Visit note: rental firm, robot servo axes

The customer hires out robot axes by the week. The units come back knocked, hosed down and often fitted with the wrong motor, so their fitters change motors between hires. They want an inline planetary gearbox, 5:1, sold without a motor. We expect 1,500 a year. It is a middle-priced product: cost matters, but so do returns.

**Duty**
- Output 94.5 N·m rated, 189 N·m peak. Their usual motor gives only 2.4 N·m, 7.2 at peak; crashes, hard stops and larger motors set the rating.
- Input 3,000 rpm, 6,000 for short spells.
- Shaft loads at 100 rpm: 1,020 N radial, 33 mm beyond the flange face, and 850 N axial towards the motor.
- Backlash at the output: 8 arcmin at most.
- Life 15,000 hours: gearing at rated torque and speed, output bearings at the shaft loads above.
- IP65 with the motor fitted, from -25 to 90 °C.

**Fit**
- Motor: 80 mm frame, 70 mm pilot under 4 mm high, four M6 screws on a 90 mm circle, plain shaft 19 mm by 40 long.
- Machine: 90 mm square flange, four M6 screws on a 76 mm square, 53 mm pilot 4 mm high. The bracket is a channel 91 mm wide inside, and the body must stay within it.
- Driven hubs: 20 mm bore, up to 45 mm long, for a 6 x 6 x 36 key, held by an M6 end screw.
- Motor face to shaft tip: 205 mm at most. Mass: 4 kg at most, for one-handed fitting.

**Service**
- A motor change needs only hexagon keys and pliers, and must not open the grease space.
- Ball bearings must be stock sizes.

We have sawing, milling, turning, grinding, gear cutting, sheet metal and welding, but no gear-flank grinding. Outside suppliers do castings, forgings, mouldings, pressings, extrusions, heat treatment and coatings.

## Design

**What the loads ask**

The usual motor is no threat. Its 7.2 N·m peak gives 7.2 × 5 × 0.96 = 35 N·m at the output, taking 96% efficiency. The 189 N·m comes from stops and crashes, and it needs 189 / 5 / 0.96 = 39.4 N·m at the input. Everything from motor shaft to key must carry that.

**Five to one inside a 91 mm channel**

One stage is enough: a fixed ring of 72 teeth and a sun of 18 give 1 + 72/18 = 5. Three planets of 27 teeth run between them at a radius of 20.25 mm, with module 0.9. They stand evenly, because 18 + 72 divides by three. Four would each carry less, but 90 doesn't divide by four, and only 2.5 mm would remain between their tips for the carrier's webs.

Each sun mesh carries 37.8 / (3 × 0.0081) = 1,556 N at peak. Over 20 mm of face the sun's teeth see about 1,556 / (20 × 0.9 × 0.31) = 280 MPa in bending, if the planets share evenly. Case-hardened 16MnCr5 stands about 430 MPa in fatigue. I choose spur teeth: helical ones run more quietly but add thrust and a harder broach, and these mesh at only 2 m/s.

A toothed ring inside an aluminium sleeve is the usual temptation. From the tooth roots to an outside of 89.8 mm I have 11.4 mm. Give the ring 5 mm of backing, and an M5 thread in the sleeve has 0.7 mm of metal on each side. So the ring gear is the casing's middle section, threaded in both faces and clamped between two aluminium housings.

The ring is 42CrMo4, turned from tempered tube and broached. It is nitrided 0.2 mm deep, because a quench would distort teeth that get no finishing afterwards. Sun and planets are hobbed, case hardened 0.22 mm deep and tumbled to polish the flanks, since we can't grind them. I measure all gears with pins and sort them into sets.

Backlash comes from 0.03 mm in each mesh and 0.01 mm in each planet bearing: 0.04 / 20.25 rad = 6.8 arcmin. Run-out comes on top, so every unit is measured, and one that is over gets another set.

**Planets and carrier**

Each pin carries 94.5 / (3 × 0.02025) = 1,556 N at rated torque. I estimate 3,000 hours at best for a caged needle row of this size, and 22,000 for a full row. So fifteen 2 x 19.8 needles run directly between an 8 mm pin of 100Cr6 and the planet's ground bore, with a hard washer at each end.

The pins are held at both ends, in the carrier and in a C45 cheek. Carrier and shaft are one piece of 42CrMo4, which leaves no joint to slip. At the inner end of the keyway, counting only the 16.5 mm of depth left, peak torque gives 16 × 189,000 / (π × 16.5³) = 214 MPa in shear, against about 375 at yield; fatigue at the keyway's notch is still to be worked out.

Two bearings side by side at the front would make a simple cartridge. At 12 mm between centres, though, the front one would carry 1,020 × 48.5 / 12 = 4,120 N. With one on each side of the planets, 61 mm apart, the front carries 1,630 N and the rear 610 N. The front is a sealed 6005, fixed between the pilot's lip and a circlip. At 90 °C its aluminium seat stands 0.03 mm open, enough to let water past outside the seals, so a 47 x 1 O-ring lies in a groove round the bearing. The rear is a sealed 6806, free to slide in its seat, so heat can't load the pair endways. An O-ring resists creep of its outer ring.

**A motor that comes off every month**

A grub screw would scar the shafts of a rental fleet, and a separate coupling adds length. I use a hub with four sawn fingers, closed by a slit collar and one M6 screw. At 15 N·m the screw pulls about 15 / (0.2 × 0.006) = 12.5 kN. The collar hinges opposite the screw, which nearly doubles the pull at the shaft. With friction at 0.1, that holds about 2 × 12,500 × 0.1 × 0.019 = 47 N·m against 39.4. Shaft and bore must be degreased; I estimate only 28 N·m if they are oily.

The screw is reached through a side hole closed by a rubber plug. A circlip on the fingertips keeps the slack collar in line with that hole. A sealed 6006 carries the hub. The sun's shank is pressed into the hub, with a knurl behind it as a lock.

**Casing**

At 1,500 a year I considered castings for the housings. Nearly every face that matters would still be machined, so both are 6061-T6 cut from square bar, turned, milled and anodised. Each has its spigot and bearing seats finished in one chucking, because these centre the gears. The spigots are the aluminium side, inside the steel ring, so they tighten when hot.

The whole 189 N·m crosses the front joint, motor reaction included. Four M5 screws at 9 N·m give about 36 kN, and on a degreased face that holds 36,000 × 0.1 × 0.038 = 137 N·m. A 4 mm spring pin takes the other 52 N·m: 1,370 N, against its 5.6 kN on one shear plane, and about 1,370 / (4 × 3) = 114 MPa on the aluminium hole. Another pin clocks the rear housing.

Bearings, needles, circlips, shim, key, spring pins, O-rings and screws are all bought. There are no cables, hoses or sensors; those belong to the motor.

**Building and opening it**

Pins go into the carrier first, then washers, planets loaded with needles round dummy pins, more washers, and the cheek with its three screws. The tail bearing and shim follow. The front housing, with its bearing and the O-ring round it already in, goes onto the shaft; then come the ring gear, grease and rear housing. Hub, sun and input bearing then enter from the motor side, and can leave the same way; collar, key and plug come last.

To change a motor, the fitter pulls the plug with pliers, turns the clamp screw to the hole, slackens it and removes the four motor screws. The grease stays shut behind the input bearing.

**Check against the brief**

- Ratio: met, 5:1.
- Torque: the sums above hold at 94.5 and 189 N·m; to be tested. The cheek is a weak spot. Its screws hold about 15,000 × 0.1 × 0.022 = 33 N·m by friction on a degreased face. Half the rated torque is 47, half the peak 94, so the pins carry the difference in bending. It needs dowels into the webs, not yet in the model.
- Key: at peak its flank sees about 17,400 N / (30 × 2.66 mm) = 220 MPa. Driven hubs must be steel; ask the customer whether theirs are.
- Speed, 3,000 and 6,000 rpm: to be tested. The collar has a balancing flat.
- Shaft loads and life: to be tested. I estimate 22,000 hours for the needles, and 30,000 for the front bearing at 100 rpm. No gear floats to even the load, and 12% more on one planet cuts its needles to 15,000. That sharing and the flanks' life must be calculated before release.
- Backlash, 8 arcmin: to be tested on every unit; 6.8 before run-out.
- IP65: to be tested. The front bearing's seat opens when hot (next line: 0.04 - 0.01 = 0.03 mm), but its O-ring is squeezed by 0.2 mm. Even with 0.04 mm lost on one side, 0.2 - 0.04 = 0.16 mm is left. The groove's general tolerance, ±0.3 mm on diameter, can take 0.15 of that and must be tightened. Only the bearings' own lips seal the shafts, and the motor must be sealed to its face: an output shaft seal and a motor gasket have yet to be added.
- -25 to 90 °C: to be tested. From 20 to 90 °C an aluminium seat opens about 0.04 mm around a 47 mm bearing pressed by 0.01. The ring stays held endways and the O-ring drags on it, but it may still creep; a steel-lined seat would cure that. At -25 °C the seat grips 0.025 mm tighter, so check the bearing's remaining play.
- Interfaces: met but for a spacer. Holes lie on the 76 mm square and 90 mm circle, pilots are 53 and 70 mm, the motor bore 19. The body is 90 mm square, and 49.5 mm of 20 mm shaft takes the 45 mm hubs. Such a hub needs a 5 mm spacer behind it (not drawn yet), so that the end screw clamps the hub and not just the shaft's tip.
- Length: met, 183 mm of 205.
- Mass: met, about 3.5 kg of 4 as the sum of the pieces.
- Motor change with hand tools, grease shut: open. The grease stays shut, but the hexagon key must show 15 N·m, the side hole must face the channel's open side, and shaft and bore need degreasing. If the customer won't have that, the clamp must hold 39.4 N·m oily.
- Stock ball bearings: met, with 6005, 6006 and 6806.
- Middle price: still to be costed. Measuring and sorting gears is the labour I accept for having no ground flanks.

design.py (build123d, millimetres) builds the pieces and their assembly, and ends with product, the parts list, where each made piece names the folder of its shop programs. Its other words: bodies: what moves as one, the first standing still; joins: how the copies of a body hold; joints: a tree, each at 0 in the pose drawn; couples: gears, screws, belts and cables; order: each copy with the way it comes from, and how far; show: about six seconds of the product at work; stands: false if it is held, hung or bolted down; mounted: what a wall, door or bench holds; planet: wheels on a carrier; part_of: the larger machine; yearly: how many are made in a year; spec: the ratings, loads, sizes and flows of such a product; tolerances: datums, sizes and fits that matter, by piece. Part 1 of 2:

FILE: design.py
"""Inline planetary gearbox, 5:1, with a 90 mm square flange, a 19 mm clamp input and a 20 mm keyed output."""

import math

from build123d import *


# Casing
SQUARE = 90
CORNER_D = 123  # the corners of both squares are turned
BODY_D = SQUARE - 0.2  # the necks clean up inside the flats
BLEND_R = 3  # between cone and neck
ARCH_R = 2  # along the arches and round the corners
EDGE = 0.3  # broken edges
SEAM = 0.2  # chamfers where the housings meet the ring gear
LEAD = 0.5  # lead-in chamfers
REAR_H = 65
RING_H = 35
FRONT_H = 26
CONE_TOP = 48
CONE_ANGLE = 45
CONE_FOOT = CONE_TOP - (CORNER_D - BODY_D) / 2 / math.tan(math.radians(CONE_ANGLE))
FLANGE_T = 12.5
PILOT_D, PILOT_H, PILOT_MOUTH = 53, 4, 1.2
MOUNT_D, MOUNT_PITCH = 6.5, 76
ACCESS_D, ACCESS_Z, ACCESS_OFFSET = 17.5, 30, 16
KEY_HOLE_D = 12  # passes the hexagon key and the clamp screw's head
PLUG_L, PLUG_WALL, PLUG_FLOOR, PLUG_SQUEEZE = 11, 1.6, 2, 0.4
BEAD_D, BEAD_W, BEAD_LEAD, BEAD_GROOVE_W = 19, 2.2, 1, 2.5  # the plug's bead snaps into a groove
STUB_D, STUB_L = 4, 4  # for pliers

# Fits, on the diameter
PRESS, SUN_PRESS = 0.02, 0.03
BEARING_GRIP = 0.01  # journals about k5, housing seats about M7
SLIP = 0.03
CLOSE = 0.01  # play where it would move a gear off its centre

# Zones of position: ground on the datum, turned in one chucking with it, turned after rechucking, drilled
GROUND_TRUE, TURNED_TRUE, RECHUCKED, DRILLED_TRUE = 0.01, 0.015, 0.03, 0.1

# Registers between the housings and the ring gear
REGISTER_D, REGISTER_DEPTH = 68, 7
SPIGOT_D, SPIGOT_L = REGISTER_D - CLOSE, 6.5  # enters ahead of the spring pin and the tail bearing
ROOM_D = 62  # round the carrier and the clamp collar
ORING_BORE, ORING_CORD = 65, 1.5
ORING_GROOVE_D, ORING_GROOVE_W, ORING_LAND = 65.7, 2, 1

# Screws: ISO 4762 in class 12.9, M5 tightened to 9 N m and M6 to 15; ISO 7380 in class 10.9, to 5 N m
M5, M6 = 5, 6
HEAD = {M5: (8.5, 4), M6: (10, 5)}  # diameter, socket across flats
BUTTON = dict(d=9.5, h=2.75, rim=0.4, crown=3.8, dome=5.4, socket=3)  # M5
PITCH = {M5: 0.8, M6: 1}
CLEARANCE = {M5: 5.5, M6: 6.6}
DRILL_POINT = 140
TAP_RUN_OUT = 3  # pitches of drilled hole under a blind thread
CASE_SCREWS, CASE_PCD = 4, 76
REAR_SCREW_ANGLE = -30  # the motor's flange covers the rear recesses
CASE_SCREW_L, CASE_GRIP, CASE_THREAD = 30, 20.5, 12  # the front heads lie just under the flange's face
FRONT_RECESS_D = 12
RECESS_D = 10  # for the heads of the rear and cheek screws

# Motor face, for an 80 mm frame servo: pilot 70, four M6 on a 90 circle, shaft 19 x 40
MOTOR_PILOT_D, MOTOR_PILOT_DEPTH = 70 + CLOSE, 4  # 70 G7 at its low limit
MOTOR_SCREWS, MOTOR_PCD, MOTOR_THREAD = 4, 90, 12
MOTOR_BORE, MOTOR_SHAFT_L = 19 + CLOSE, 40  # about 19 G6

# Gears: spur; the hardened flanks are polished by tumbling in place of ground
MODULE, PRESSURE_ANGLE = 0.9, 20
SUN_TEETH, PLANET_TEETH, PLANETS = 18, 27, 3
RING_TEETH = SUN_TEETH + 2 * PLANET_TEETH
RATIO = 1 + RING_TEETH / SUN_TEETH
ORBIT_R = MODULE * (SUN_TEETH + PLANET_TEETH) / 2
# Sun, planets and ring are measured over pins and sorted into sets; the output has 8 arcmin of backlash at most
THINNING = 0.015  # off each tooth
TOOTH_RUN_OUT = 0.02  # of each pitch circle to the gear's ground seat
CASE_DEPTH = 0.22  # of sun and planets: under a quarter of the module, so the tips keep a tough core
NITRIDE_DEPTH = 0.2  # of the ring gear, whose teeth are finished before it is hardened
ROOT_R, RING_ROOT_R = 0.3, 0.2
SUN_D, PLANET_D = MODULE * (SUN_TEETH + 2), MODULE * (PLANET_TEETH + 2)
RING_BORE = 63.4  # tips shortened to clear the planets' root fillets
RING_ROOT_D = MODULE * (RING_TEETH + 2.5)
PLANET_W, PLANET_FLOAT = 20, 0.3

# Sun: its ground shank centres it in the hub and holds 45 N m at the least; the straight knurl behind bites in and locks it
SUN_W, SHANK_D, SHANK_L, SHANK_BORE_L, SHANK_MOUTH = 22.5, 13, 19, 20, 1
SUN_NECK_D, SUN_NECK_L, SUN_NECK_R = 12.8, 3, 1  # the grinding wheel's run-out, rounded into the teeth
KNURL_BORE, KNURL_L = 11, 8
KNURL_D = KNURL_BORE + SUN_PRESS  # drawn plain; the crests stand 0.15 higher

# Spring pins, ISO 8752: one clocks each housing, driven to the floor of its hole in the ring gear
CASE_PIN_D, CASE_PIN_L, CASE_PIN_SEAT, CASE_PIN_HOLE_L = 4, 16, 12, 5
CASE_PIN_WALL, CASE_PIN_TAPER, CASE_PIN_SLOT = 0.8, 0.75, 0.48
CASE_PIN_ANGLE = REAR_SCREW_ANGLE / 2  # the ring gear fits either way up

# Planet bearings: a full row of DIN 5402 needles between pin and planet; caged rows of this size last a seventh as long at best
PIN_HOLE_D, PIN_L, PIN_VENT_D = 8, 33, 5
PIN_SEAT, CHEEK_SEAT = 6, 5  # stepped bores shut each pin in at both ends
PIN_POSITION = 0.015  # the zone for three bores that are fine bored in one setting, on the ground journal
PIN_D = PIN_HOLE_D + PRESS  # ground to raceway quality, which a stock dowel isn't
NEEDLE_D, NEEDLE_L, NEEDLES = 2, 19.8, 15
PLANET_BORE = PIN_D + 2 * NEEDLE_D + CLOSE
WASHER_BORE, WASHER_D, WASHER_T = 8.2, 18, 1

# Sealed ball bearings, ISO 15: a fixed 6005 before the planets and a floating 6806 behind them; 6006 at the input
OUT_BEARING = dict(bore=25, d=47, w=12, corner=0.6, ball=6.35, balls=10, seal=44)
TAIL_BEARING = dict(bore=30, d=42, w=7, corner=0.3, ball=3.5, balls=18, seal=40)
IN_BEARING = dict(bore=30, d=55, w=13, corner=1, ball=7.1, balls=11, seal=50)
SEAL_T, SEAL_SUNK = 1, 0.3

# Circlips: DIN 471 25 x 1.2, 30 x 1.5 and 22 x 1.2; DIN 472 55 x 2 and 47 x 1.75
OUT_CLIP = dict(groove=23.9, slot=1.3, t=1.2, lug=4.4, back=3, hole=2, gap=4.2)
OUT_CLIP_TURN = 155
HUB_CLIP = dict(groove=28.6, slot=1.6, t=1.5, lug=5, back=3.5, hole=2, gap=4.2)
COLLAR_CLIP = dict(groove=21, slot=1.3, t=1.2, lug=4.2, back=2.8, hole=2, gap=3.6)
BORE_CLIP = dict(groove=58, slot=2.15, t=2, lug=6.8, back=5, hole=2.5, gap=8.5)
FRONT_CLIP = dict(groove=49.5, slot=1.85, t=1.75, lug=6.4, back=4.4, hole=2.5, gap=7.3)

# Output shaft and carrier; key DIN 6885 A, end thread DIN 332 D
SHAFT_D, SHAFT_OUT, SHAFT_CHAMFER = 20, 57, 1
SHOULDER_H, SHOULDER_CONE = 5.5, 2
END_MOUTH_D = 7.5
END_THREAD, CENTRE_ANGLE = 16, 60
KEY_W, KEY_L, KEY_FROM_TIP = 6, 36, 6
KEYWAY_W, KEYWAY_L, KEYWAY_DEPTH = KEY_W - PRESS, KEY_L + 0.2, 3.5  # 6 P9
BEARING_SUNK = 1.5  # below the pilot's rim
PILOT_BORE, PILOT_LIP_T = 44, 0.8  # the pilot's mouth runs on as a lip over the output bearing's outer ring
OUT_GROOVE_D = 48.6  # for an O-ring with the tail O-ring's cord: it seals round the bearing when heat opens the seat
SHIM_BORE, SHIM_D, SHIM_T = 25.1, 35, 0.5  # DIN 988, picked to set the end float
ABUTMENT_D, ABUTMENT_R = 31, 2  # backs the shim and the inner ring only
RELIEF_W, RELIEF_DEPTH = 1.5, 0.25  # run-out for the grinding wheel
CARRIER_D, CARRIER_T, CARRIER_BORE, SUN_RECESS = 60, 7.5, 25, 1
WINDOW_W, WINDOW_H = 28, PLANET_W + 2 * WASHER_T + PLANET_FLOAT
CHEEK_T, CHEEK_PCD, CHEEK_GRIP, CHEEK_SCREW_L, CHEEK_THREAD = 6, 44, 3, 12, 11
WEB_ANGLE = 180 / PLANETS
TAIL_ABUTMENT_D, TAIL_ABUTMENT_H = 32, 0.5
TAIL_SEAT_D, TAIL_FLOAT = TAIL_BEARING["d"] + CLOSE, 0.7  # about H6: the outer ring slides in by hand and stays clear of the lip
TAIL_ORING_CORD, TAIL_GROOVE_D, TAIL_GROOVE_W = 1, 43.6, 1.3  # an O-ring keeps that ring from creeping round in the aluminium

# Input hub and clamp collar: with shaft and bore degreased, the screw at 15 N m holds 47 N m
COLLAR_D, COLLAR_W, COLLAR_BORE = 46, 14, 23
CLAMP_SEAT, CLAMP_RECESS_W, CLAMP_SCREW_L = 7, 11, 20
BALANCE_FLAT, BALANCE_ANGLE = 20, 67  # makes up for the slit and the screw's recess
SLIT_W, SLIT_L = 1.5, 18
FINGER_D = COLLAR_BORE - SLIP
FINGER_TIP_D, COLLAR_FLOAT = 22, 0.1  # a circlip on the tips keeps the slack collar's screw at the side hole
FINGER_NECK_D, FINGER_NECK_L = 21.5, 4  # where the fingers bend
HUB_FLANGE_D, HUB_FLANGE_T, HUB_NOSE_D = 36, 2, 22
LEDGE_BORE, LEDGE_H, LIP_BORE = 50, 0.5, 40  # the wall between input bearing and tail bearing

# Heights above the motor face
RING_Z = REAR_H
FRONT_Z = RING_Z + RING_H
FACE_Z = FRONT_Z + FRONT_H
TIP_Z = FACE_Z + SHAFT_OUT
KEY_Z = TIP_Z - KEY_FROM_TIP - KEY_L / 2
OUT_CLIP_Z = FACE_Z + PILOT_H - BEARING_SUNK
OUT_BEARING_Z = OUT_CLIP_Z - OUT_BEARING["w"]
OUT_GROOVE_Z = OUT_BEARING_Z + ORING_LAND
SHIM_Z = OUT_BEARING_Z - SHIM_T
PLANET_Z = RING_Z + (RING_H - PLANET_W) / 2
CARRIER_Z = PLANET_Z - (WINDOW_H - PLANET_W) / 2
WINDOW_TOP_Z = CARRIER_Z + WINDOW_H
CHEEK_Z = CARRIER_Z - CHEEK_T
TAIL_BEARING_Z = CHEEK_Z - TAIL_ABUTMENT_H - TAIL_BEARING["w"]
TAIL_GROOVE_Z = TAIL_BEARING_Z + ORING_LAND
HUB_Z, CLAMP_ROOF_Z, IN_BEARING_Z, ROOM_FLOOR_Z, SUN_Z, ROOM_ROOF_Z = 20, 36.5, 41, 63.5, 71, 110
LEDGE_Z = IN_BEARING_Z + IN_BEARING["w"]
COLLAR_Z = ACCESS_Z - COLLAR_W / 2
SHAFT_L, HUB_L = TIP_Z - CARRIER_Z, SUN_Z - HUB_Z
MOTOR_BORE_L = MOTOR_SHAFT_L + 1 - HUB_Z

# Ratings at the output shaft; the shaft loads hold at 100 rpm
RATED_NM, PEAK_NM, RADIAL_N, AXIAL_N, EFFICIENCY = 94.5, 189, 1020, 850, 0.96

ON_BASE = (Align.CENTER, Align.CENTER, Align.MIN)


def polar(radius, degrees):
    return radius * math.cos(math.radians(degrees)), radius * math.sin(math.radians(degrees))


def circle_of(count, diameter, start=0):
    """Evenly spaced points on a pitch circle."""
    return [polar(diameter / 2, start + k * 360 / count) for k in range(count)]


FRONT_HOLES = circle_of(CASE_SCREWS, CASE_PCD)
REAR_HOLES = circle_of(CASE_SCREWS, CASE_PCD, REAR_SCREW_ANGLE)
CASE_PIN_AT = polar(CASE_PCD / 2, CASE_PIN_ANGLE)
MOTOR_HOLES = circle_of(MOTOR_SCREWS, MOTOR_PCD, 45)
MOUNT_HOLES = circle_of(4, MOUNT_PITCH * math.sqrt(2), 45)
PIN_HOLES = circle_of(PLANETS, 2 * ORBIT_R)
CHEEK_HOLES = circle_of(PLANETS, CHEEK_PCD, WEB_ANGLE)


def chamfered(corners):
    """The points (diameter, z) of a turned outline; a third number chamfers that square corner."""
    points = []
    for k, (d, z, *size) in enumerate(corners):
        if not size:
            points.append((d, z))
            continue
        for other in (corners[k - 1], corners[(k + 1) % len(corners)]):
            share = size[0] / math.hypot((other[0] - d) / 2, other[1] - z)
            points.append((d + (other[0] - d) * share, z + (other[1] - z) * share))
    return points


def half_section(*corners):
    """The sketch that a turned piece is revolved from."""
    with BuildSketch(Plane.XZ) as section:
        with BuildLine():
            Polyline(*[(d / 2, z) for d, z in chamfered(corners)], close=True)
        make_face()
    return section.sketch


def circles_at(builder, z):
    return builder.edges().filter_by(GeomType.CIRCLE).filter_by_position(Axis.Z, z - 0.01, z + 0.01)


def point_length(d, angle=DRILL_POINT):
    return d / 2 / math.tan(math.radians(angle / 2))


def tap_drill(thread, depth):
    """Diameter and full depth of the hole under a blind thread."""
    return thread - PITCH[thread], depth + TAP_RUN_OUT * PITCH[thread]


def tapped_hole(thread, depth):
    """A hole from z = 0 along +z, tapped over a deeper drilled core."""
    core, drilled = tap_drill(thread, depth)
    with BuildPart() as hole:
        revolve(half_section((0, 0), (thread, 0), (thread, depth), (core, depth), (core, drilled), (0, drilled + point_length(core))), Axis.Z)
    return hole.part


def tooth_flank(teeth, inner_d, outer_d, thinning, steps=6):
    """An involute flank from foot to tip: (radius, degrees from the tooth's middle)."""
    pitch_r, pressure = MODULE * teeth / 2, math.radians(PRESSURE_ANGLE)
    base_r = pitch_r * math.cos(pressure)
    at_base = (math.pi * MODULE / 2 - thinning) / (2 * pitch_r) + math.tan(pressure) - pressure
    first, last = (math.sqrt(max((d / 2 / base_r) ** 2 - 1, 0)) for d in (inner_d, outer_d))
    rolls = [first + (last - first) * k / steps for k in range(steps + 1)]
    return [(base_r * math.hypot(1, roll), math.degrees(at_base - roll + math.atan(roll))) for roll in rolls]


def gear_outline(teeth, inner_d, outer_d, thinning, root_d, root_r):
    """A toothed disc with a tooth on +x, rounded where the flanks meet the circle root_d."""
    flank = tooth_flank(teeth, inner_d, outer_d, thinning)
    (foot_r, foot), (_, tip), step = flank[0], flank[-1], 360 / teeth
    with BuildSketch() as sector:
        with BuildLine():
            ThreePointArc(*[polar(outer_d / 2, angle) for angle in (-tip, 0, tip)])
            for side in (-1, 1):
                Spline(*[polar(r, side * angle) for r, angle in flank])
                if foot_r > inner_d / 2 + 0.01:  # radial below the base circle
                    Line(polar(inner_d / 2, side * foot), polar(foot_r, side * foot))
                CenterArc((0, 0), inner_d / 2, side * foot, side * (step / 2 - foot))
                Line((0, 0), polar(inner_d / 2, side * step / 2))
        make_face()
        fillet([v for v in sector.vertices() if abs(math.hypot(v.X, v.Y) - root_d / 2) < 0.001 and abs(v.Y) < polar(root_d / 2, step / 2)[1] - 0.01], root_r)
    tooth = [edge for edge in sector.edges() if edge.center().length > inner_d / 3]
    with BuildSketch() as outline:
        add(Face(Wire([edge.rotate(Axis.Z, k * step) for k in range(teeth) for edge in tooth])))
    return outline.sketch


def spur_outline(teeth):
    root_d = MODULE * (teeth - 2.5)
    return gear_outline(teeth, root_d, MODULE * (teeth + 2), THINNING, root_d, ROOT_R)


def ring_outline(growth=0):
    """The section of the ring gear's broach, with room for each flank to grow; its body passes just inside the bore."""
    return gear_outline(RING_TEETH, RING_BORE - 0.1, RING_ROOT_D, -THINNING - 2 * growth, RING_ROOT_D, RING_ROOT_R)


def square_outline():
    """The square with its turned and blended corners."""
    with BuildSketch() as outline:
        Rectangle(SQUARE, SQUARE)
        Circle(CORNER_D / 2, mode=Mode.INTERSECT)
        fillet(outline.vertices(), ARCH_R)
    return outline.sketch


def spigot(face, way):
    """The corners of a housing's spigot and O-ring groove, from its root to its bore."""
    near, far, end = (face + way * h for h in (ORING_LAND, ORING_LAND + ORING_GROOVE_W, SPIGOT_L))
    return [(SPIGOT_D, face), (SPIGOT_D, near), (ORING_GROOVE_D, near), (ORING_GROOVE_D, far), (SPIGOT_D, far), (SPIGOT_D, end, LEAD), (ROOM_D, end, EDGE)]


def groove(d, clip, z):
    """The corners of a circlip's or O-ring's groove in the diameter d, going up from z."""
    return [(d, z), (clip["groove"], z), (clip["groove"], z + clip["slot"]), (d, z + clip["slot"])]


def relief(d, z):
    """The corners of a grinding relief at a journal's shoulder, going up from z."""
    return [(d - 2 * RELIEF_DEPTH, z), (d - 2 * RELIEF_DEPTH, z + RELIEF_W), (d, z + RELIEF_W)]


def relief_under(d, z):
    """The same under a shoulder, going up to z."""
    return [(across, z - h) for across, h in reversed(relief(d, 0))]


def pin_hole(depth):
    """A spring pin's chamfered hole, from z = 0 along +z."""
    with BuildPart() as hole:
        revolve(half_section((0, 0), (CASE_PIN_D + 2 * EDGE, 0), (CASE_PIN_D, EDGE), (CASE_PIN_D, depth), (0, depth)), Axis.Z)
    return hole.part


def make_rear_housing():
    seat_d, lip_z = IN_BEARING["d"] - BEARING_GRIP, TAIL_BEARING_Z - TAIL_FLOAT
    motor_thread, clocking = tapped_hole(M6, MOTOR_THREAD), pin_hole(CASE_PIN_HOLE_L)
    with BuildPart() as housing:
        # Corners, cone, neck and spigot
        revolve(half_section(
            (0, 0), (CORNER_D, 0), (CORNER_D, CONE_FOOT), (BODY_D, CONE_TOP), (BODY_D, REAR_H, SEAM), *spigot(REAR_H, 1),
            (ROOM_D, ROOM_FLOOR_Z), (0, ROOM_FLOOR_Z)).rotate(Axis.Z, 45), Axis.Z)
        fillet(circles_at(housing, CONE_TOP), BLEND_R)
        # The four flats meet the cone in blended arches
        Box(SQUARE, SQUARE, FRONT_Z, align=ON_BASE, mode=Mode.INTERSECT)
        flats = housing.faces().filter_by(Axis.X) + housing.faces().filter_by(Axis.Y)
        fillet([*flats.edges().filter_by_position(Axis.Z, 1, REAR_H), *circles_at(housing, CONE_FOOT)], ARCH_R)
        chamfer(housing.faces().sort_by(Axis.Z)[0].edges(), EDGE)
        # Motor recess, clamp room and both bearing seats
        revolve(half_section(
            (0, 0), (MOTOR_PILOT_D + 2 * LEAD, 0), (MOTOR_PILOT_D, LEAD), (MOTOR_PILOT_D, MOTOR_PILOT_DEPTH), (ROOM_D, MOTOR_PILOT_DEPTH, EDGE),
            (ROOM_D, CLAMP_ROOF_Z), (seat_d, CLAMP_ROOF_Z, LEAD), *groove(seat_d, BORE_CLIP, IN_BEARING_Z - BORE_CLIP["slot"]), (seat_d, LEDGE_Z),
            (LEDGE_BORE, LEDGE_Z), (LEDGE_BORE, LEDGE_Z + LEDGE_H), (LIP_BORE, LEDGE_Z + LEDGE_H), (LIP_BORE, lip_z), (TAIL_SEAT_D, lip_z),
            *groove(TAIL_SEAT_D, dict(groove=TAIL_GROOVE_D, slot=TAIL_GROOVE_W), TAIL_GROOVE_Z),
            (TAIL_SEAT_D, ROOM_FLOOR_Z - LEAD), (TAIL_SEAT_D + 2 * LEAD, ROOM_FLOOR_Z), (0, ROOM_FLOOR_Z)), Axis.Z, mode=Mode.SUBTRACT)
        # Screws to the ring gear, threads for the motor and the hole for the spring pin
        with Locations(*REAR_HOLES), Locations(Plane.XY.reverse()):
            CounterBoreHole(CLEARANCE[M5] / 2, RECESS_D / 2, REAR_H - CASE_GRIP)
        with Locations(*MOTOR_HOLES):
            add(motor_thread, mode=Mode.SUBTRACT)
        with Locations(CASE_PIN_AT), Locations(Plane.XY.offset(REAR_H).reverse()):
            add(clocking, mode=Mode.SUBTRACT)
        # Side hole, in line with the clamp screw
        with Locations(Plane((-SQUARE / 2, -ACCESS_OFFSET, ACCESS_Z), z_dir=(-1, 0, 0))):
            CounterBoreHole(KEY_HOLE_D / 2, ACCESS_D / 2, PLUG_L, SQUARE / 2)
            with Locations((0, 0, -PLUG_L)):
                Cylinder(BEAD_D / 2, BEAD_GROOVE_W, align=ON_BASE, mode=Mode.SUBTRACT)
    return housing.part


def make_front_housing():
    seat_d, rim_z, under_z = OUT_BEARING["d"] - BEARING_GRIP, FRONT_H + PILOT_H, FRONT_H - FLANGE_T
    roof_z, clip_z, lip_z = ROOM_ROOF_Z - FRONT_Z, OUT_BEARING_Z - FRONT_CLIP["slot"] - FRONT_Z, rim_z - BEARING_SUNK
    clocking = pin_hole(CASE_PIN_HOLE_L)
    with BuildPart() as housing:
        # Flange
        with BuildSketch(Plane.XY.offset(under_z)):
            add(square_outline())
            Circle(PILOT_D / 2, mode=Mode.SUBTRACT)
        extrude(amount=FLANGE_T)
        chamfer(housing.faces().sort_by(Axis.Z)[-1].outer_wire().edges(), EDGE)
        # Neck, spigot, bearing seat and pilot
        revolve(half_section(
            (PILOT_D, rim_z, EDGE), (PILOT_D, under_z), (BODY_D, under_z), (BODY_D, 0, SEAM), *spigot(0, -1), (ROOM_D, roof_z), (seat_d, roof_z, LEAD),
            *groove(seat_d, FRONT_CLIP, clip_z), *groove(seat_d, dict(groove=OUT_GROOVE_D, slot=TAIL_GROOVE_W), OUT_GROOVE_Z - FRONT_Z),
            (seat_d, lip_z), (PILOT_BORE, lip_z), (PILOT_BORE, lip_z + PILOT_LIP_T), (seat_d + 2 * PILOT_MOUTH, rim_z)), Axis.Z)
        with Locations((0, 0, FRONT_H)):
            with Locations(*MOUNT_HOLES):
                CounterSinkHole(MOUNT_D / 2, MOUNT_D / 2 + EDGE, counter_sink_angle=90)
            with Locations(*FRONT_HOLES):
                CounterBoreHole(CLEARANCE[M5] / 2, FRONT_RECESS_D / 2, FRONT_H - CASE_GRIP)
        with Locations(CASE_PIN_AT):
            add(clocking, mode=Mode.SUBTRACT)
    return housing.part


def make_ring_gear():
    thread, clocking = tapped_hole(M5, CASE_THREAD), pin_hole(CASE_PIN_SEAT)
    with BuildPart() as ring:
        revolve(half_section(
            (REGISTER_D, 0, LEAD), (BODY_D, 0, SEAM), (BODY_D, RING_H, SEAM), (REGISTER_D, RING_H, LEAD), (REGISTER_D, RING_H - REGISTER_DEPTH),
            (RING_BORE, RING_H - REGISTER_DEPTH, LEAD), (RING_BORE, REGISTER_DEPTH, LEAD), (REGISTER_D, REGISTER_DEPTH)), Axis.Z)
        # Threads and pin holes in both faces, and the inner teeth
        with Locations(*REAR_HOLES):
            add(thread, mode=Mode.SUBTRACT)
        with Locations(*FRONT_HOLES), Locations(Plane.XY.offset(RING_H).reverse()):
            add(thread, mode=Mode.SUBTRACT)
        with Locations(CASE_PIN_AT), Locations(Plane.XY, Plane.XY.offset(RING_H).reverse()):
            add(clocking, mode=Mode.SUBTRACT)
        extrude(ring_outline(), amount=RING_H, dir=(0, 0, 1), mode=Mode.SUBTRACT)
    return ring.part


def make_output_shaft():
    journal_d, back_z = OUT_BEARING["bore"] + BEARING_GRIP, WINDOW_H + CARRIER_T
    seat_z, shoulder_z = SHIM_Z - CARRIER_Z, FACE_Z + SHOULDER_H - CARRIER_Z
    end_thread, web_thread = tapped_hole(M6, END_THREAD), tapped_hole(M5, CHEEK_THREAD)
    with BuildPart() as shaft:
        revolve(half_section(
            (0, WINDOW_H + SUN_RECESS), (CARRIER_BORE, WINDOW_H + SUN_RECESS), (CARRIER_BORE, 0, EDGE), (CARRIER_D, 0, EDGE), (CARRIER_D, back_z, LEAD),
            (ABUTMENT_D, back_z), (ABUTMENT_D, seat_z), *relief(journal_d, seat_z), *groove(journal_d, OUT_CLIP, OUT_CLIP_Z - CARRIER_Z),
            (journal_d, shoulder_z), (SHAFT_D, shoulder_z + SHOULDER_CONE), (SHAFT_D, SHAFT_L, SHAFT_CHAMFER), (0, SHAFT_L)), Axis.Z)
        fillet(circles_at(shaft, back_z).sort_by(SortBy.RADIUS)[0], ABUTMENT_R)
        # Windows for the planets leave three webs
        with BuildSketch():
            with PolarLocations(ORBIT_R + WINDOW_W / 2, PLANETS):
                SlotCenterToCenter(WINDOW_W, WINDOW_W)
        extrude(amount=WINDOW_H, mode=Mode.SUBTRACT)
        # Stepped bores for the pins and threads for the cheek
        with Locations(Plane.XY.offset(WINDOW_H).reverse()), Locations(*PIN_HOLES):
            CounterSinkHole(PIN_HOLE_D / 2, PIN_HOLE_D / 2 + EDGE, PIN_SEAT, 90)
            Hole(PIN_VENT_D / 2, CARRIER_T)
        with Locations(*CHEEK_HOLES):
            add(web_thread, mode=Mode.SUBTRACT)
        # Tapped centre hole
        with Locations(Plane.XY.offset(SHAFT_L).reverse()):
            add(end_thread, mode=Mode.SUBTRACT)
            Cone(END_MOUTH_D / 2, 0, point_length(END_MOUTH_D, CENTRE_ANGLE), align=ON_BASE, mode=Mode.SUBTRACT)
        # Keyway
        with BuildSketch(Plane.YZ.offset(SHAFT_D / 2)):
            with Locations((0, KEY_Z - CARRIER_Z)):
                SlotOverall(KEYWAY_L, KEYWAY_W, rotation=90)
        extrude(amount=-KEYWAY_DEPTH, mode=Mode.SUBTRACT)
    return shaft.part


def make_carrier_cheek():
    journal_d, end_z = TAIL_BEARING["bore"] + BEARING_GRIP, TAIL_BEARING_Z - CHEEK_Z
    with BuildPart() as cheek:
        revolve(half_section(
            (CARRIER_BORE, end_z, EDGE), (journal_d, end_z, EDGE), *relief_under(journal_d, -TAIL_ABUTMENT_H), (TAIL_ABUTMENT_D, -TAIL_ABUTMENT_H),
            (TAIL_ABUTMENT_D, 0), (CARRIER_D, 0, EDGE), (CARRIER_D, CHEEK_T, EDGE), (CARRIER_BORE, CHEEK_T, EDGE)), Axis.Z)
        with Locations((0, 0, CHEEK_T)), Locations(*PIN_HOLES):
            CounterSinkHole(PIN_HOLE_D / 2, PIN_HOLE_D / 2 + EDGE, CHEEK_SEAT, 90)
            Hole(PIN_VENT_D / 2, CHEEK_T)
        with Locations(Plane.XY.reverse()), Locations(*CHEEK_HOLES):
            CounterBoreHole(CLEARANCE[M5] / 2, RECESS_D / 2, CHEEK_T - CHEEK_GRIP)
    return cheek.part


def make_planet_gear():
    with BuildPart() as planet:
        revolve(half_section((PLANET_BORE, 0, EDGE), (PLANET_D, 0, LEAD), (PLANET_D, PLANET_W, LEAD), (PLANET_BORE, PLANET_W, EDGE)), Axis.Z)
        extrude(spur_outline(PLANET_TEETH), amount=PLANET_W, dir=(0, 0, 1), mode=Mode.INTERSECT)
    return planet.part


def make_sun_gear():
    seat_d, end_z = SHANK_D + SUN_PRESS, -SHANK_L - KNURL_L
    with BuildPart() as sun:
        revolve(half_section(
            (0, end_z), (KNURL_D, end_z, LEAD), (KNURL_D, -SHANK_L), (seat_d, -SHANK_L, LEAD), (seat_d, -SUN_NECK_L), (SUN_NECK_D, LEAD - SUN_NECK_L),
            (SUN_NECK_D, 0), (SUN_D, 0, LEAD), (SUN_D, SUN_W, LEAD), (0, SUN_W)), Axis.Z)
        fillet(circles_at(sun, 0).sort_by(SortBy.RADIUS)[0], SUN_NECK_R)
        # The shank lies under the root circle, so the hob runs out over it
        extrude(spur_outline(SUN_TEETH), amount=SUN_W - end_z, both=True, mode=Mode.INTERSECT)
    return sun.part


def make_planet_pin():
    with BuildPart() as pin:
        Cylinder(PIN_D / 2, PIN_L, align=ON_BASE)
        chamfer(pin.edges().filter_by(GeomType.CIRCLE), LEAD)
    return pin.part


def flat_ring(bore, d, thickness):
    with BuildPart() as ring:
        with BuildSketch():
            Circle(d / 2)
            Circle(bore / 2, mode=Mode.SUBTRACT)
        extrude(amount=thickness)
    return ring.part


def make_thrust_washer():
    return flat_ring(WASHER_BORE, WASHER_D, WASHER_T)


def make_input_hub():
    journal_d, clip_z, flange_z = IN_BEARING["bore"] + BEARING_GRIP, IN_BEARING_Z - HUB_CLIP["slot"] - HUB_Z, LEDGE_Z - HUB_Z
    grip_z, stop_z = COLLAR_Z - COLLAR_FLOAT - HUB_Z, COLLAR_Z + COLLAR_W - HUB_Z
    tip_z, neck_z, nose_z, step_z = grip_z - COLLAR_CLIP["slot"], stop_z - FINGER_NECK_L, flange_z + HUB_FLANGE_T, HUB_L - SHANK_BORE_L
    with BuildPart() as hub:
        revolve(half_section(
            (MOTOR_BORE, 0, LEAD), (FINGER_TIP_D, 0, EDGE), *groove(FINGER_TIP_D, COLLAR_CLIP, tip_z)[:-1], (FINGER_D, grip_z, EDGE), (FINGER_D, neck_z),
            (FINGER_NECK_D, neck_z), (FINGER_NECK_D, stop_z), (journal_d, stop_z, LEAD), *groove(journal_d, HUB_CLIP, clip_z), *relief_under(journal_d, flange_z),
            (HUB_FLANGE_D, flange_z, EDGE), (HUB_FLANGE_D, nose_z, EDGE), (HUB_NOSE_D, nose_z), (HUB_NOSE_D, HUB_L, LEAD), (SHANK_D, HUB_L, SHANK_MOUTH),
            (SHANK_D, step_z), (KNURL_BORE, step_z, EDGE), (KNURL_BORE, MOTOR_BORE_L), (MOTOR_BORE, MOTOR_BORE_L)), Axis.Z)
        # Two saw cuts make four fingers
        with BuildSketch():
            Rectangle(HUB_FLANGE_D, SLIT_W)
            Rectangle(SLIT_W, HUB_FLANGE_D)
        extrude(amount=SLIT_L, mode=Mode.SUBTRACT)
    return hub.part


def make_clamp_collar():
    with BuildPart() as collar:
        revolve(half_section((COLLAR_BORE, 0, LEAD), (COLLAR_D, 0, LEAD), (COLLAR_D, COLLAR_W, LEAD), (COLLAR_BORE, COLLAR_W, LEAD)), Axis.Z)
        Box(SLIT_W, COLLAR_D, COLLAR_W, align=(Align.CENTER, Align.MAX, Align.MIN), mode=Mode.SUBTRACT)
        # The screw passes the near jaw and is threaded into the far one
        seat = Plane((-CLAMP_SEAT, -ACCESS_OFFSET, COLLAR_W / 2), x_dir=(0, -1, 0), z_dir=(-1, 0, 0))
        with BuildSketch(seat):
            with Locations((CLAMP_RECESS_W / 2, 0)):
                SlotCenterToCenter(CLAMP_RECESS_W, CLAMP_RECESS_W)
        extrude(amount=COLLAR_D / 2, mode=Mode.SUBTRACT)
        with Locations(seat):
            Hole(CLEARANCE[M6] / 2, CLAMP_SEAT)
            Hole(M6 / 2)
        split(bisect_by=Plane.YZ.rotated((0, 0, BALANCE_ANGLE)).offset(BALANCE_FLAT), keep=Keep.BOTTOM)
    return collar.part


def make_access_plug():
    outer_d = ACCESS_D + 2 * PLUG_SQUEEZE
    inner_d, depth, taper = outer_d - 2 * PLUG_WALL, PLUG_L - PLUG_FLOOR, 2 * math.tan(math.radians(2))
    with BuildPart() as plug:
        # A cup, open to the outside; its hollow has 2 degrees of draft
        revolve(half_section(
            (inner_d, 0), (outer_d, 0, PLUG_SQUEEZE), (outer_d, PLUG_L - BEAD_W), (BEAD_D, PLUG_L - BEAD_W), (BEAD_D, PLUG_L, BEAD_LEAD), (0, PLUG_L),
            (0, depth - STUB_L), (STUB_D - taper * STUB_L, depth - STUB_L), (STUB_D, depth), (inner_d - taper * depth, depth)), Axis.Z)
        fillet(circles_at(plug, depth), LEAD)
    return plug.part


def bearing_lands(size):
    """Diameters of the inner ring's outside, the balls' circle and the outer ring's inside."""
    middle = (size["bore"] + size["d"]) / 2
    return middle - 0.6 * size["ball"], middle, middle + 0.6 * size["ball"]


def bearing_ring(size, *corners):
    with BuildPart() as ring:
        revolve(half_section(*corners), Axis.Z)
        with Locations((0, 0, size["w"] / 2)):
            Torus(bearing_lands(size)[1] / 2, size["ball"] / 2 + 0.01, mode=Mode.SUBTRACT)
    return ring.part


def make_bearing_inner_ring(size):
    land = bearing_lands(size)[0]
    return bearing_ring(size, (size["bore"], 0, size["corner"]), (land, 0), (land, size["w"]), (size["bore"], size["w"], size["corner"]))


def make_bearing_outer_ring(size):
    land, seal, w, step = bearing_lands(size)[2], size["seal"], size["w"], SEAL_SUNK + SEAL_T
    return bearing_ring(size, (seal, 0), (size["d"], 0, size["corner"]), (size["d"], w, size["corner"]), (seal, w), (seal, w - step), (land, w - step), (land, step), (seal, step))


def make_bearing_balls(size):
    middle = bearing_lands(size)[1]
    with BuildPart() as balls:
        with Locations((0, 0, size["w"] / 2)):
            Cylinder(middle / 2 + 1, 1)  # the cage
            Cylinder(middle / 2 - 1, 1, mode=Mode.SUBTRACT)
            with PolarLocations(middle / 2, size["balls"]):
                Sphere(size["ball"] / 2)
    return balls.part


def make_bearing_seal(size):
    return flat_ring(bearing_lands(size)[0], size["seal"], SEAL_T)


def make_needle():
    with BuildPart() as needle:
        Cylinder(NEEDLE_D / 2, NEEDLE_L, align=ON_BASE)
        chamfer(needle.edges().filter_by(GeomType.CIRCLE), NEEDLE_D / 10)
    return needle.part


def make_shim():
    return flat_ring(SHIM_BORE, SHIM_D, SHIM_T)


def make_shaft_circlip(clip):
    inner, lug_w = clip["groove"] / 2, 2 * clip["hole"]
    across = (clip["gap"] + lug_w) / 2
    down = math.sqrt((inner + clip["lug"] - clip["hole"]) ** 2 - across**2)
    with BuildPart() as ring:
        with BuildSketch() as flat:
            with Locations((0, 0.2 * clip["back"])):
                Circle(inner + 0.8 * clip["back"])  # off centre: the ring thins towards its lugs
            with Locations((-across, -0.6 * inner), (across, -0.6 * inner)):
                Rectangle(lug_w, inner + clip["lug"], align=(Align.CENTER, Align.MAX))
            Circle(inner + clip["lug"], mode=Mode.INTERSECT)
            Circle(inner, mode=Mode.SUBTRACT)
            Rectangle(clip["gap"], inner + 2 * clip["lug"], align=(Align.CENTER, Align.MAX), mode=Mode.SUBTRACT)
            fillet(flat.vertices(), 0.15 * clip["back"])
            with Locations((-across, -down), (across, -down)):
                Circle(clip["hole"] / 2, mode=Mode.SUBTRACT)
        extrude(amount=clip["t"])
    return ring.part


def make_bore_circlip(clip):
    outer = clip["groove"] / 2
    reach, across = outer - clip["lug"] + clip["hole"], clip["gap"] / 2 + clip["hole"]
    turn = math.asin(across / reach)
    with BuildPart() as ring:
        with BuildSketch() as flat:
            Circle(outer + clip["back"])
            with Locations((0, -0.2 * clip["back"])):
                Circle(outer - 0.8 * clip["back"], mode=Mode.SUBTRACT)
            with Locations(Rot(0, 0, math.degrees(turn))), Locations((-clip["gap"] / 4, -outer)):
                Rectangle(2 * clip["hole"] + clip["gap"] / 2, 2 * clip["lug"])
            mirror(about=Plane.YZ)
            Circle(outer, mode=Mode.INTERSECT)
            Rectangle(clip["gap"], 2 * outer, align=(Align.CENTER, Align.MAX), mode=Mode.SUBTRACT)
            fillet(flat.vertices(), 0.2 * clip["back"])
            with Locations(*[(side * across, -reach * math.cos(turn)) for side in (-1, 1)]):
                Circle(clip["hole"] / 2, mode=Mode.SUBTRACT)
        extrude(amount=clip["t"])
    return ring.part


def make_key():
    with BuildPart() as key:
        with BuildSketch():
            SlotOverall(KEY_L, KEY_W)
        extrude(amount=KEY_W)
        chamfer(key.edges().filter_by(Plane.XY), EDGE)
    return key.part


def make_spring_pin():
    with BuildPart() as pin:
        Cylinder(CASE_PIN_D / 2, CASE_PIN_L, align=(Align.CENTER, Align.CENTER, Align.MAX))
        chamfer(pin.edges().filter_by(GeomType.CIRCLE), CASE_PIN_TAPER, CASE_PIN_WALL / 2)
        Hole(CASE_PIN_D / 2 - CASE_PIN_WALL)
        Box(CASE_PIN_SLOT, CASE_PIN_D, CASE_PIN_L, align=(Align.CENTER, Align.MAX, Align.MAX), mode=Mode.SUBTRACT)
    return pin.part


def make_o_ring():
    # Drawn free; its groove squeezes it by 23%
    with BuildPart() as ring:
        Torus((ORING_BORE + ORING_CORD) / 2, ORING_CORD / 2)
    return ring.part


def make_seat_o_ring(size, groove_d):
    # Drawn round in the middle of its groove, which squeezes it by 20%
    with BuildPart() as ring:
        Torus((size["d"] + groove_d) / 4, TAIL_ORING_CORD / 2)
    return ring.part


def make_cap_screw(thread, length):
    head_d, socket = HEAD[thread]
    with BuildPart() as screw:
        revolve(half_section((0, -length), (thread, -length, 0.6), (thread, 0), (head_d, 0), (head_d, thread, 0.4), (0, thread)), Axis.Z)
        with BuildSketch(Plane.XY.offset(thread)):
            RegularPolygon(socket / 2, 6, major_radius=False)
        extrude(amount=-0.55 * thread, mode=Mode.SUBTRACT)
    return screw.part


def make_cheek_screw():
    rim, crown = (BUTTON["d"] / 2, BUTTON["rim"]), (BUTTON["crown"] / 2, BUTTON["h"])
    with BuildPart() as screw:
        with BuildSketch(Plane.XZ):
            with BuildLine():
                Polyline(crown, (0, BUTTON["h"]), (0, -CHEEK_SCREW_L), (M5 / 2, -CHEEK_SCREW_L), (M5 / 2, 0), (rim[0], 0), rim)
                RadiusArc(crown, rim, BUTTON["dome"])
            make_face()
        revolve(axis=Axis.Z)
        chamfer(circles_at(screw, -CHEEK_SCREW_L), 0.6)
        with BuildSketch(Plane.XY.offset(BUTTON["h"])):
            RegularPolygon(BUTTON["socket"] / 2, 6, major_radius=False)
        extrude(amount=-0.6 * BUTTON["h"], mode=Mode.SUBTRACT)
    return screw.part


def seal_heights(size, z):
    return z + SEAL_SUNK, z + size["w"] - SEAL_SUNK - SEAL_T

if __name__ == "__main__":
    planet, pin, washer, needle, o_ring = make_planet_gear(), make_planet_pin(), make_thrust_washer(), make_needle(), make_o_ring()
    case_screw, cheek_screw, case_pin = make_cap_screw(M5, CASE_SCREW_L), make_cheek_screw(), make_spring_pin()
    out_seal, tail_seal, in_seal = make_bearing_seal(OUT_BEARING), make_bearing_seal(TAIL_BEARING), make_bearing_seal(IN_BEARING)
    needle_row, needle_z = circle_of(NEEDLES, (PIN_D + PLANET_BORE) / 2), PLANET_Z + (PLANET_W - NEEDLE_L) / 2
    o_ring_in = ORING_LAND + ORING_GROOVE_W / 2

    assembly = Compound(children=[
        Location((0, 0, 0)) * make_rear_housing(),  # Rear housing-1
        Location((0, 0, RING_Z)) * make_ring_gear(),  # Ring gear-1
        Location((0, 0, FRONT_Z)) * make_front_housing(),  # Front housing-1
        *[Location((0, 0, z)) * o_ring for z in (RING_Z + o_ring_in, FRONT_Z - o_ring_in)],  # O-ring
        *[Location((*CASE_PIN_AT, z), (0, 0, CASE_PIN_ANGLE)) * case_pin for z in (RING_Z + CASE_PIN_SEAT, FRONT_Z - CASE_PIN_SEAT + CASE_PIN_L)],  # Spring pin
        *[Location((x, y, FRONT_Z + CASE_GRIP)) * case_screw for x, y in FRONT_HOLES],  # Front screw, thread lock
        *[Location((x, y, RING_Z - CASE_GRIP), (180, 0, 0)) * case_screw for x, y in REAR_HOLES],  # Rear screw, thread lock
        Location((-SQUARE / 2, -ACCESS_OFFSET, ACCESS_Z), (0, 90, 0)) * make_access_plug(),  # Access plug-1
        Location((0, 0, CARRIER_Z)) * make_output_shaft(),  # Output shaft-1
        Location((SHAFT_D / 2 - KEYWAY_DEPTH, 0, KEY_Z), (0, 90, 0)) * make_key(),  # Parallel key-1
        Location((0, 0, OUT_BEARING_Z)) * make_bearing_outer_ring(OUT_BEARING),  # Output bearing outer ring-1
        Location((0, 0, OUT_BEARING_Z)) * make_bearing_inner_ring(OUT_BEARING),  # Output bearing inner ring-1
        Location((0, 0, OUT_BEARING_Z)) * make_bearing_balls(OUT_BEARING),  # Output bearing balls-1
        *[Location((0, 0, z)) * out_seal for z in seal_heights(OUT_BEARING, OUT_BEARING_Z)],  # Output bearing seal
        Location((0, 0, OUT_BEARING_Z - FRONT_CLIP["t"])) * make_bore_circlip(FRONT_CLIP),  # Front circlip-1
        Location((0, 0, SHIM_Z)) * make_shim(),  # Shim-1
        Location((0, 0, OUT_CLIP_Z), (0, 0, OUT_CLIP_TURN)) * make_shaft_circlip(OUT_CLIP),  # Output circlip-1
        Location((0, 0, CHEEK_Z)) * make_carrier_cheek(),  # Carrier cheek-1
        Location((0, 0, TAIL_BEARING_Z)) * make_bearing_outer_ring(TAIL_BEARING),  # Tail bearing outer ring-1
        Location((0, 0, TAIL_BEARING_Z)) * make_bearing_inner_ring(TAIL_BEARING),  # Tail bearing inner ring-1
        Location((0, 0, TAIL_BEARING_Z)) * make_bearing_balls(TAIL_BEARING),  # Tail bearing balls-1
        *[Location((0, 0, z)) * tail_seal for z in seal_heights(TAIL_BEARING, TAIL_BEARING_Z)],  # Tail bearing seal
        Location((0, 0, TAIL_GROOVE_Z + TAIL_GROOVE_W / 2)) * make_seat_o_ring(TAIL_BEARING, TAIL_GROOVE_D),  # Tail O-ring-1
        Location((0, 0, OUT_GROOVE_Z + TAIL_GROOVE_W / 2)) * make_seat_o_ring(OUT_BEARING, OUT_GROOVE_D),  # Front O-ring-1
        *[Location((x, y, CARRIER_Z - CHEEK_GRIP), (180, 0, 0)) * cheek_screw for x, y in CHEEK_HOLES],  # Cheek screw, thread lock
        *[Location((x, y, WINDOW_TOP_Z + PIN_SEAT - PIN_L)) * pin for x, y in PIN_HOLES],  # Planet pin
        *[Location((x, y, z)) * washer for z in (WINDOW_TOP_Z - WASHER_T, CARRIER_Z) for x, y in PIN_HOLES],  # Thrust washer
        *[Location((x, y, PLANET_Z)) * planet for x, y in PIN_HOLES],  # Planet gear
        *[Location((x + u, y + v, needle_z)) * needle for x, y in PIN_HOLES for u, v in needle_row],  # Needle roller
        Location((0, 0, SUN_Z)) * make_sun_gear(),  # Sun gear-1
        Location((0, 0, HUB_Z)) * make_input_hub(),  # Input hub-1
        Location((0, 0, COLLAR_Z)) * make_clamp_collar(),  # Clamp collar-1
        Location((0, 0, COLLAR_Z - COLLAR_FLOAT - COLLAR_CLIP["t"])) * make_shaft_circlip(COLLAR_CLIP),  # Collar circlip-1
        Location((-CLAMP_SEAT, -ACCESS_OFFSET, ACCESS_Z), (0, -90, 0)) * make_cap_screw(M6, CLAMP_SCREW_L),  # Clamp screw, thread lock-1
        Location((0, 0, IN_BEARING_Z)) * make_bearing_outer_ring(IN_BEARING),  # Input bearing outer ring-1
        Location((0, 0, IN_BEARING_Z)) * make_bearing_inner_ring(IN_BEARING),  # Input bearing inner ring-1
        Location((0, 0, IN_BEARING_Z)) * make_bearing_balls(IN_BEARING),  # Input bearing balls-1
        *[Location((0, 0, z)) * in_seal for z in seal_heights(IN_BEARING, IN_BEARING_Z)],  # Input bearing seal
        Location((0, 0, IN_BEARING_Z - HUB_CLIP["t"])) * make_shaft_circlip(HUB_CLIP),  # Hub circlip-1
        Location((0, 0, IN_BEARING_Z - BORE_CLIP["t"])) * make_bore_circlip(BORE_CLIP),  # Bore circlip-1
    ])


def copies(name, count, first=1):
    return [f"{name}-{k}" for k in range(first, first + count)]


def bearing_parts(name):
    return [f"{name} outer ring-1", f"{name} inner ring-1", f"{name} balls-1", *copies(f"{name} seal", 2)]


def needles_of(planet):
    return copies("Needle roller", NEEDLES, (planet - 1) * NEEDLES + 1)


def bearing_pieces(name, bought, grams):
    looks = [("bearing steel", "ground steel")] * 3 + [("rubber NBR", "#4d4a52 plastic")]  # the seals are dark rubber
    parts = zip(("outer ring", "inner ring", "balls", "seal"), looks, grams)
    return {f"{name} {part}": {"bought": bought, "material": material, "finish": finish, "grams": mass} for part, (material, finish), mass in parts}


def put(names, way, travel):
    return {"put": names, "from": way, "travel": travel}


UP, DOWN = [0, 0, 1], [0, 0, -1]
EACH_PLANET = range(1, PLANETS + 1)
SPIGOT_LANDS = (ORING_LAND / 2, SPIGOT_L - 1)
REAR_PIN, FRONT_PIN = copies("Spring pin", 2)
OUT_MIDDLE_Z, IN_MIDDLE_Z = OUT_BEARING_Z + OUT_BEARING["w"] / 2, IN_BEARING_Z + IN_BEARING["w"] / 2

product = {
    "name": "Planetary gearbox reducer, 90 mm flange, 5:1",
    "yearly": 1500,
    "pieces": {
        "Rear housing": {"folder": "rear_housing", "material": "aluminium 6061-T6", "finish": "anodised aluminium"},
        "Front housing": {"folder": "front_housing", "material": "aluminium 6061-T6", "finish": "anodised aluminium"},
        "Ring gear": {"folder": "ring_gear", "material": "alloy steel 42CrMo4", "finish": "#86745c steel"},  # the colour of its nitrided skin, under oil
        "Output shaft": {"folder": "output_shaft", "material": "alloy steel 42CrMo4", "finish": "ground steel"},
        "Carrier cheek": {"folder": "carrier_cheek", "material": "steel C45", "finish": "steel"},
        "Planet gear": {"folder": "planet_gear", "material": "case-hardening steel 16MnCr5", "finish": "steel"},
        "Planet pin": {"folder": "planet_pin", "material": "bearing steel 100Cr6", "finish": "ground steel"},
        "Thrust washer": {"folder": "thrust_washer", "material": "spring steel", "finish": "steel"},
        "Sun gear": {"folder": "sun_gear", "material": "case-hardening steel 16MnCr5", "finish": "steel"},
        "Input hub": {"folder": "input_hub", "material": "alloy steel 42CrMo4", "finish": "ground steel"},
        "Clamp collar": {"folder": "clamp_collar", "material": "alloy steel 42CrMo4", "finish": "blackened steel"},
        "Access plug": {"folder": "access_plug", "material": "rubber NBR", "finish": "black rubber"},
        **bearing_pieces("Output bearing", "sealed deep groove ball bearing 6005-2RS C3, 25 x 47 x 12", (35, 25, 16, 2)),
        **bearing_pieces("Tail bearing", "sealed deep groove ball bearing 6806-2RS C3, 30 x 42 x 7", (11, 10, 4, 0.5)),
        **bearing_pieces("Input bearing", "sealed deep groove ball bearing 6006-2RS C3, 30 x 55 x 13", (50, 38, 23, 2.5)),
        "Needle roller": {"bought": "bearing needle roller DIN 5402 2 x 19.8", "material": "bearing steel", "finish": "ground steel", "grams": 0.49},
        "Shim": {"bought": "shim ring 25 x 35 x 0.5, steel, DIN 988", "material": "steel strip, cold rolled", "finish": "steel", "grams": 1.8},
        "Output circlip": {"bought": "shaft circlip DIN 471 25 x 1.2, groove 23.9 x 1.3", "material": "spring steel", "finish": "blackened spring steel", "grams": 1.8},
        "Hub circlip": {"bought": "shaft circlip DIN 471 30 x 1.5, groove 28.6 x 1.6", "material": "spring steel", "finish": "blackened spring steel", "grams": 3.2},
        "Bore circlip": {"bought": "bore circlip DIN 472 55 x 2, groove 58 x 2.15", "material": "spring steel", "finish": "blackened spring steel", "grams": 9.5},
        "Front circlip": {"bought": "bore circlip DIN 472 47 x 1.75, groove 49.5 x 1.85", "material": "spring steel", "finish": "blackened spring steel", "grams": 6.5},
        "Collar circlip": {"bought": "shaft circlip DIN 471 22 x 1.2, groove 21 x 1.3", "material": "spring steel", "finish": "blackened spring steel", "grams": 1.5},
        "Parallel key": {"bought": "parallel key DIN6885 A 6 x 6 x 36, steel C45", "material": "steel C45", "finish": "bright steel", "grams": 9.8},
        "Spring pin": {"bought": "slotted spring pin ISO 8752 4 x 16, heavy duty, 11.24 kN", "material": "spring steel", "finish": "oiled spring steel", "grams": 0.93},
        "O-ring": {"bought": "ORING 65x1.5", "material": "rubber NBR"},
        "Tail O-ring": {"bought": "ORING 42x1", "material": "rubber NBR"},
        "Front O-ring": {"bought": "ORING 47x1", "material": "rubber NBR"},
        "Front screw, thread lock": {"bought": "ISO4762 M5x30", "finish": "blackened steel"},
        "Rear screw, thread lock": {"bought": "ISO4762 M5x30", "finish": "blackened steel"},
        "Cheek screw, thread lock": {"bought": "ISO7380 M5x12", "finish": "blackened steel"},
        "Clamp screw, thread lock": {"bought": "ISO4762 M6x20", "finish": "blackened steel"},
    },
    "bodies": {
        "frame": ["Rear housing-1", "Ring gear-1", "Front housing-1"],
        "input": ["Input hub-1", "Sun gear-1", "Clamp collar-1", "Collar circlip-1", "Clamp screw, thread lock-1", "Input bearing inner ring-1", "Hub circlip-1"],
        "carrier": ["Output shaft-1", "Parallel key-1", "Carrier cheek-1", "Shim-1", "Output circlip-1", "Tail bearing inner ring-1", "Output bearing inner ring-1",
                    *copies("Cheek screw, thread lock", PLANETS), *copies("Planet pin", PLANETS), *copies("Thrust washer", 2 * PLANETS)],
        # The needles roll between pin and planet, and the washers are free to creep round their pins
        **{f"planet {k}": [f"Planet gear-{k}", *needles_of(k)] for k in EACH_PLANET},
    },
    "joins": [
        ["Access plug-1", "Rear housing-1", "snap"],
        ["Tail bearing inner ring-1", "Carrier cheek-1", "press"],
        *[["Tail O-ring-1", squeezer, "press"] for squeezer in ("Rear housing-1", "Tail bearing outer ring-1")],
        *[["Front O-ring-1", squeezer, "press"] for squeezer in ("Front housing-1", "Output bearing outer ring-1")],
        ["Output bearing outer ring-1", "Front housing-1", "press"],
        ["Output bearing inner ring-1", "Output shaft-1", "press"],
        ["Input bearing outer ring-1", "Rear housing-1", "press"],
        ["Input bearing inner ring-1", "Input hub-1", "press"],
        ["Sun gear-1", "Input hub-1", "press"],
        ["Clamp collar-1", "Input hub-1", "clamp"],  # only nipped until a motor's shaft is between the fingers
        ["Parallel key-1", "Output shaft-1", "press"],  # h9 in P9 is a transition fit, tight on average
        ["Output circlip-1", "Output shaft-1", "snap"],
        ["Hub circlip-1", "Input hub-1", "snap"],
        ["Bore circlip-1", "Rear housing-1", "snap"],
        ["Front circlip-1", "Front housing-1", "snap"],
        ["Collar circlip-1", "Input hub-1", "snap"],
        *[[REAR_PIN, holder, "press"] for holder in ("Ring gear-1", "Rear housing-1")],
        *[[FRONT_PIN, holder, "press"] for holder in ("Ring gear-1", "Front housing-1")],
        *[[pin, holder, "press"] for pin in copies("Planet pin", PLANETS) for holder in ("Output shaft-1", "Carrier cheek-1")],
    ],
    "joints": [
        {"name": "input", "type": "hinge", "on": "frame", "moves": "input", "at": [0, 0, IN_MIDDLE_Z], "axis": UP},
        {"name": "output", "type": "hinge", "on": "frame", "moves": "carrier", "at": [0, 0, OUT_MIDDLE_Z], "axis": UP},
        *[{"name": f"planet {k}", "type": "hinge", "on": "carrier", "moves": f"planet {k}", "at": [x, y, PLANET_Z + PLANET_W / 2], "axis": UP}
          for k, (x, y) in zip(EACH_PLANET, PIN_HOLES)],
    ],
    "couples": [
        {"follows": "output", "drive": "input", "ratio": 1 / RATIO, "between": ["Planet gear-1", "Sun gear-1"], "planet": True},
        *[{"follows": f"planet {k}", "drive": "output", "ratio": -RING_TEETH / PLANET_TEETH, "between": [f"Planet gear-{k}", "Ring gear-1"], "planet": True}
          for k in EACH_PLANET],
    ],
    "order": [
        {"put": ["Output shaft-1"]},
        put(copies("Planet pin", PLANETS), DOWN, 40),
        put(copies("Thrust washer", PLANETS), DOWN, 40),
        # A loading tool pushes each greased row into its planet round a dummy pin, which the planet's own pin then pushes out
        *[{"group": f"planet {k}", "steps": [{"put": [f"Planet gear-{k}"]}, *[put(needles_of(k)[n::3], DOWN, 25) for n in range(3)]]} for k in EACH_PLANET],
        *[put([f"@planet {k}"], DOWN, 40) for k in EACH_PLANET],
        put(copies("Thrust washer", PLANETS, PLANETS + 1), DOWN, 20),
        put(["Carrier cheek-1"], DOWN, 20),
        put(copies("Cheek screw, thread lock", PLANETS), DOWN, 25),
        put(bearing_parts("Tail bearing"), DOWN, 15),
        put(["Shim-1"], UP, 75),
        # The output bearing is pressed into the housing by its outer ring, then onto the shaft by a sleeve on its inner ring
        {"group": "front", "steps": [
            {"put": ["Front housing-1"]},
            put(["Front O-ring-1"], DOWN, 30),
            put(bearing_parts("Output bearing"), DOWN, 45),
            put(["Front circlip-1"], DOWN, 30),
            put(["O-ring-2"], DOWN, 15)]},
        put(["@front"], UP, 95),
        put(["Output circlip-1"], UP, 65),
        {"group": "ring", "steps": [{"put": ["Ring gear-1"]}, put([REAR_PIN], DOWN, 15), put([FRONT_PIN], UP, 15)]},
        put(["@ring"], DOWN, 55),
        put(copies("Front screw, thread lock", CASE_SCREWS), UP, 45),
        # A third of the gear room is filled here with synthetic grease, which isn't drawn
        {"group": "rear", "steps": [{"put": ["Rear housing-1"]}, put(["O-ring-1"], UP, 15), put(["Tail O-ring-1"], UP, 20)]},
        put(["@rear"], DOWN, 25),
        put(copies("Rear screw, thread lock", CASE_SCREWS), DOWN, 80),
        {"group": "hub", "steps": [
            {"put": ["Input hub-1"]},
            put(["Sun gear-1"], UP, 30),
            put(bearing_parts("Input bearing"), DOWN, 40),
            put(["Hub circlip-1"], DOWN, 25)]},
        put(["@hub"], DOWN, 100),
        put(["Bore circlip-1"], DOWN, 45),
        {"group": "collar", "steps": [{"put": ["Clamp collar-1"]}, put(["Clamp screw, thread lock-1"], [-1, 0, 0], 40)]},
        put(["@collar"], DOWN, 45),
        put(["Collar circlip-1"], DOWN, 30),
        put(["Parallel key-1"], [1, 0, 0], 15),
        put(["Access plug-1"], [-1, 0, 0], 20),
    ],
    "show": [
        {"move": {"input": 360 * RATIO}, "seconds": 4, "steady": True},
        {"move": {"input": 270 * RATIO}, "seconds": 1},
        {"move": {"input": 360 * RATIO}, "seconds": 1},
    ],
    "tolerances": {
        "Output shaft": {"general": "ISO 2768-mK", "datums": [[ABUTMENT_D / 2 - 1, 0, SHIM_Z - CARRIER_Z], [0, OUT_BEARING["bore"] / 2, OUT_MIDDLE_Z - CARRIER_Z]], "features": [
            {"at": [0, OUT_BEARING["bore"] / 2, OUT_MIDDLE_Z - CARRIER_Z], "size": "js5", "ra": 0.4},
            {"at": [0, SHAFT_D / 2, KEY_Z - CARRIER_Z], "size": "h7", "position": GROUND_TRUE, "ra": 0.8},
            *[{"at": [(SHAFT_D - KEYWAY_DEPTH) / 2, side * KEYWAY_W / 2, KEY_Z - CARRIER_Z], "place": 0.01} for side in (-1, 1)],
            *[{"at": [x, y, WINDOW_H + PIN_SEAT / 2], "size": "H6", "position": PIN_POSITION} for x, y in PIN_HOLES]]},
        "Carrier cheek": {"general": "ISO 2768-mK", "datums": [[0, ORBIT_R, CHEEK_T], [0, TAIL_BEARING["bore"] / 2, -TAIL_BEARING["w"] / 2]], "features": [
            {"at": [0, TAIL_BEARING["bore"] / 2, -TAIL_BEARING["w"] / 2], "size": "h5", "ra": 0.4},
            *[{"at": [x + PIN_HOLE_D / 2, y, CHEEK_T / 2], "size": "H6", "position": PIN_POSITION} for x, y in PIN_HOLES]]},
        "Sun gear": {"general": "ISO 2768-mK", "features": [{"at": [0, SHANK_D / 2, -SHANK_L / 2], "size": "js5", "ra": 0.4}]},
        "Input hub": {"general": "ISO 2768-mK", "datums": [[HUB_FLANGE_D / 2 - 1, 0, LEDGE_Z - HUB_Z], [0, IN_BEARING["bore"] / 2, IN_MIDDLE_Z - HUB_Z]], "features": [
            {"at": [0, IN_BEARING["bore"] / 2, IN_MIDDLE_Z - HUB_Z], "size": "h6", "ra": 0.4},  # pressing in the sun swells it a little
            {"at": [*polar(MOTOR_BORE / 2, 45), MOTOR_BORE_L / 2], "size": "H6", "position": GROUND_TRUE},
            {"at": [*polar(FINGER_D / 2, 45), ACCESS_Z - HUB_Z], "size": "h7"},
            {"at": [0, SHANK_D / 2, HUB_L - SHANK_L / 2], "size": "JS6", "position": GROUND_TRUE},
            {"at": [0, KNURL_BORE / 2, HUB_L - SHANK_L - KNURL_L / 2], "size": "JS8"}]},
        "Clamp collar": {"general": "ISO 2768-mK", "features": [{"at": [0, COLLAR_BORE / 2, COLLAR_W / 2], "size": "H7"}]},
        "Planet pin": {"features": [{"at": [PIN_D / 2, 0, PIN_L / 2], "size": "js5", "ra": 0.2}]},
        "Planet gear": {"features": [{"at": [0, 0, PLANET_W / 2], "size": "JS6", "ra": 0.2}]},
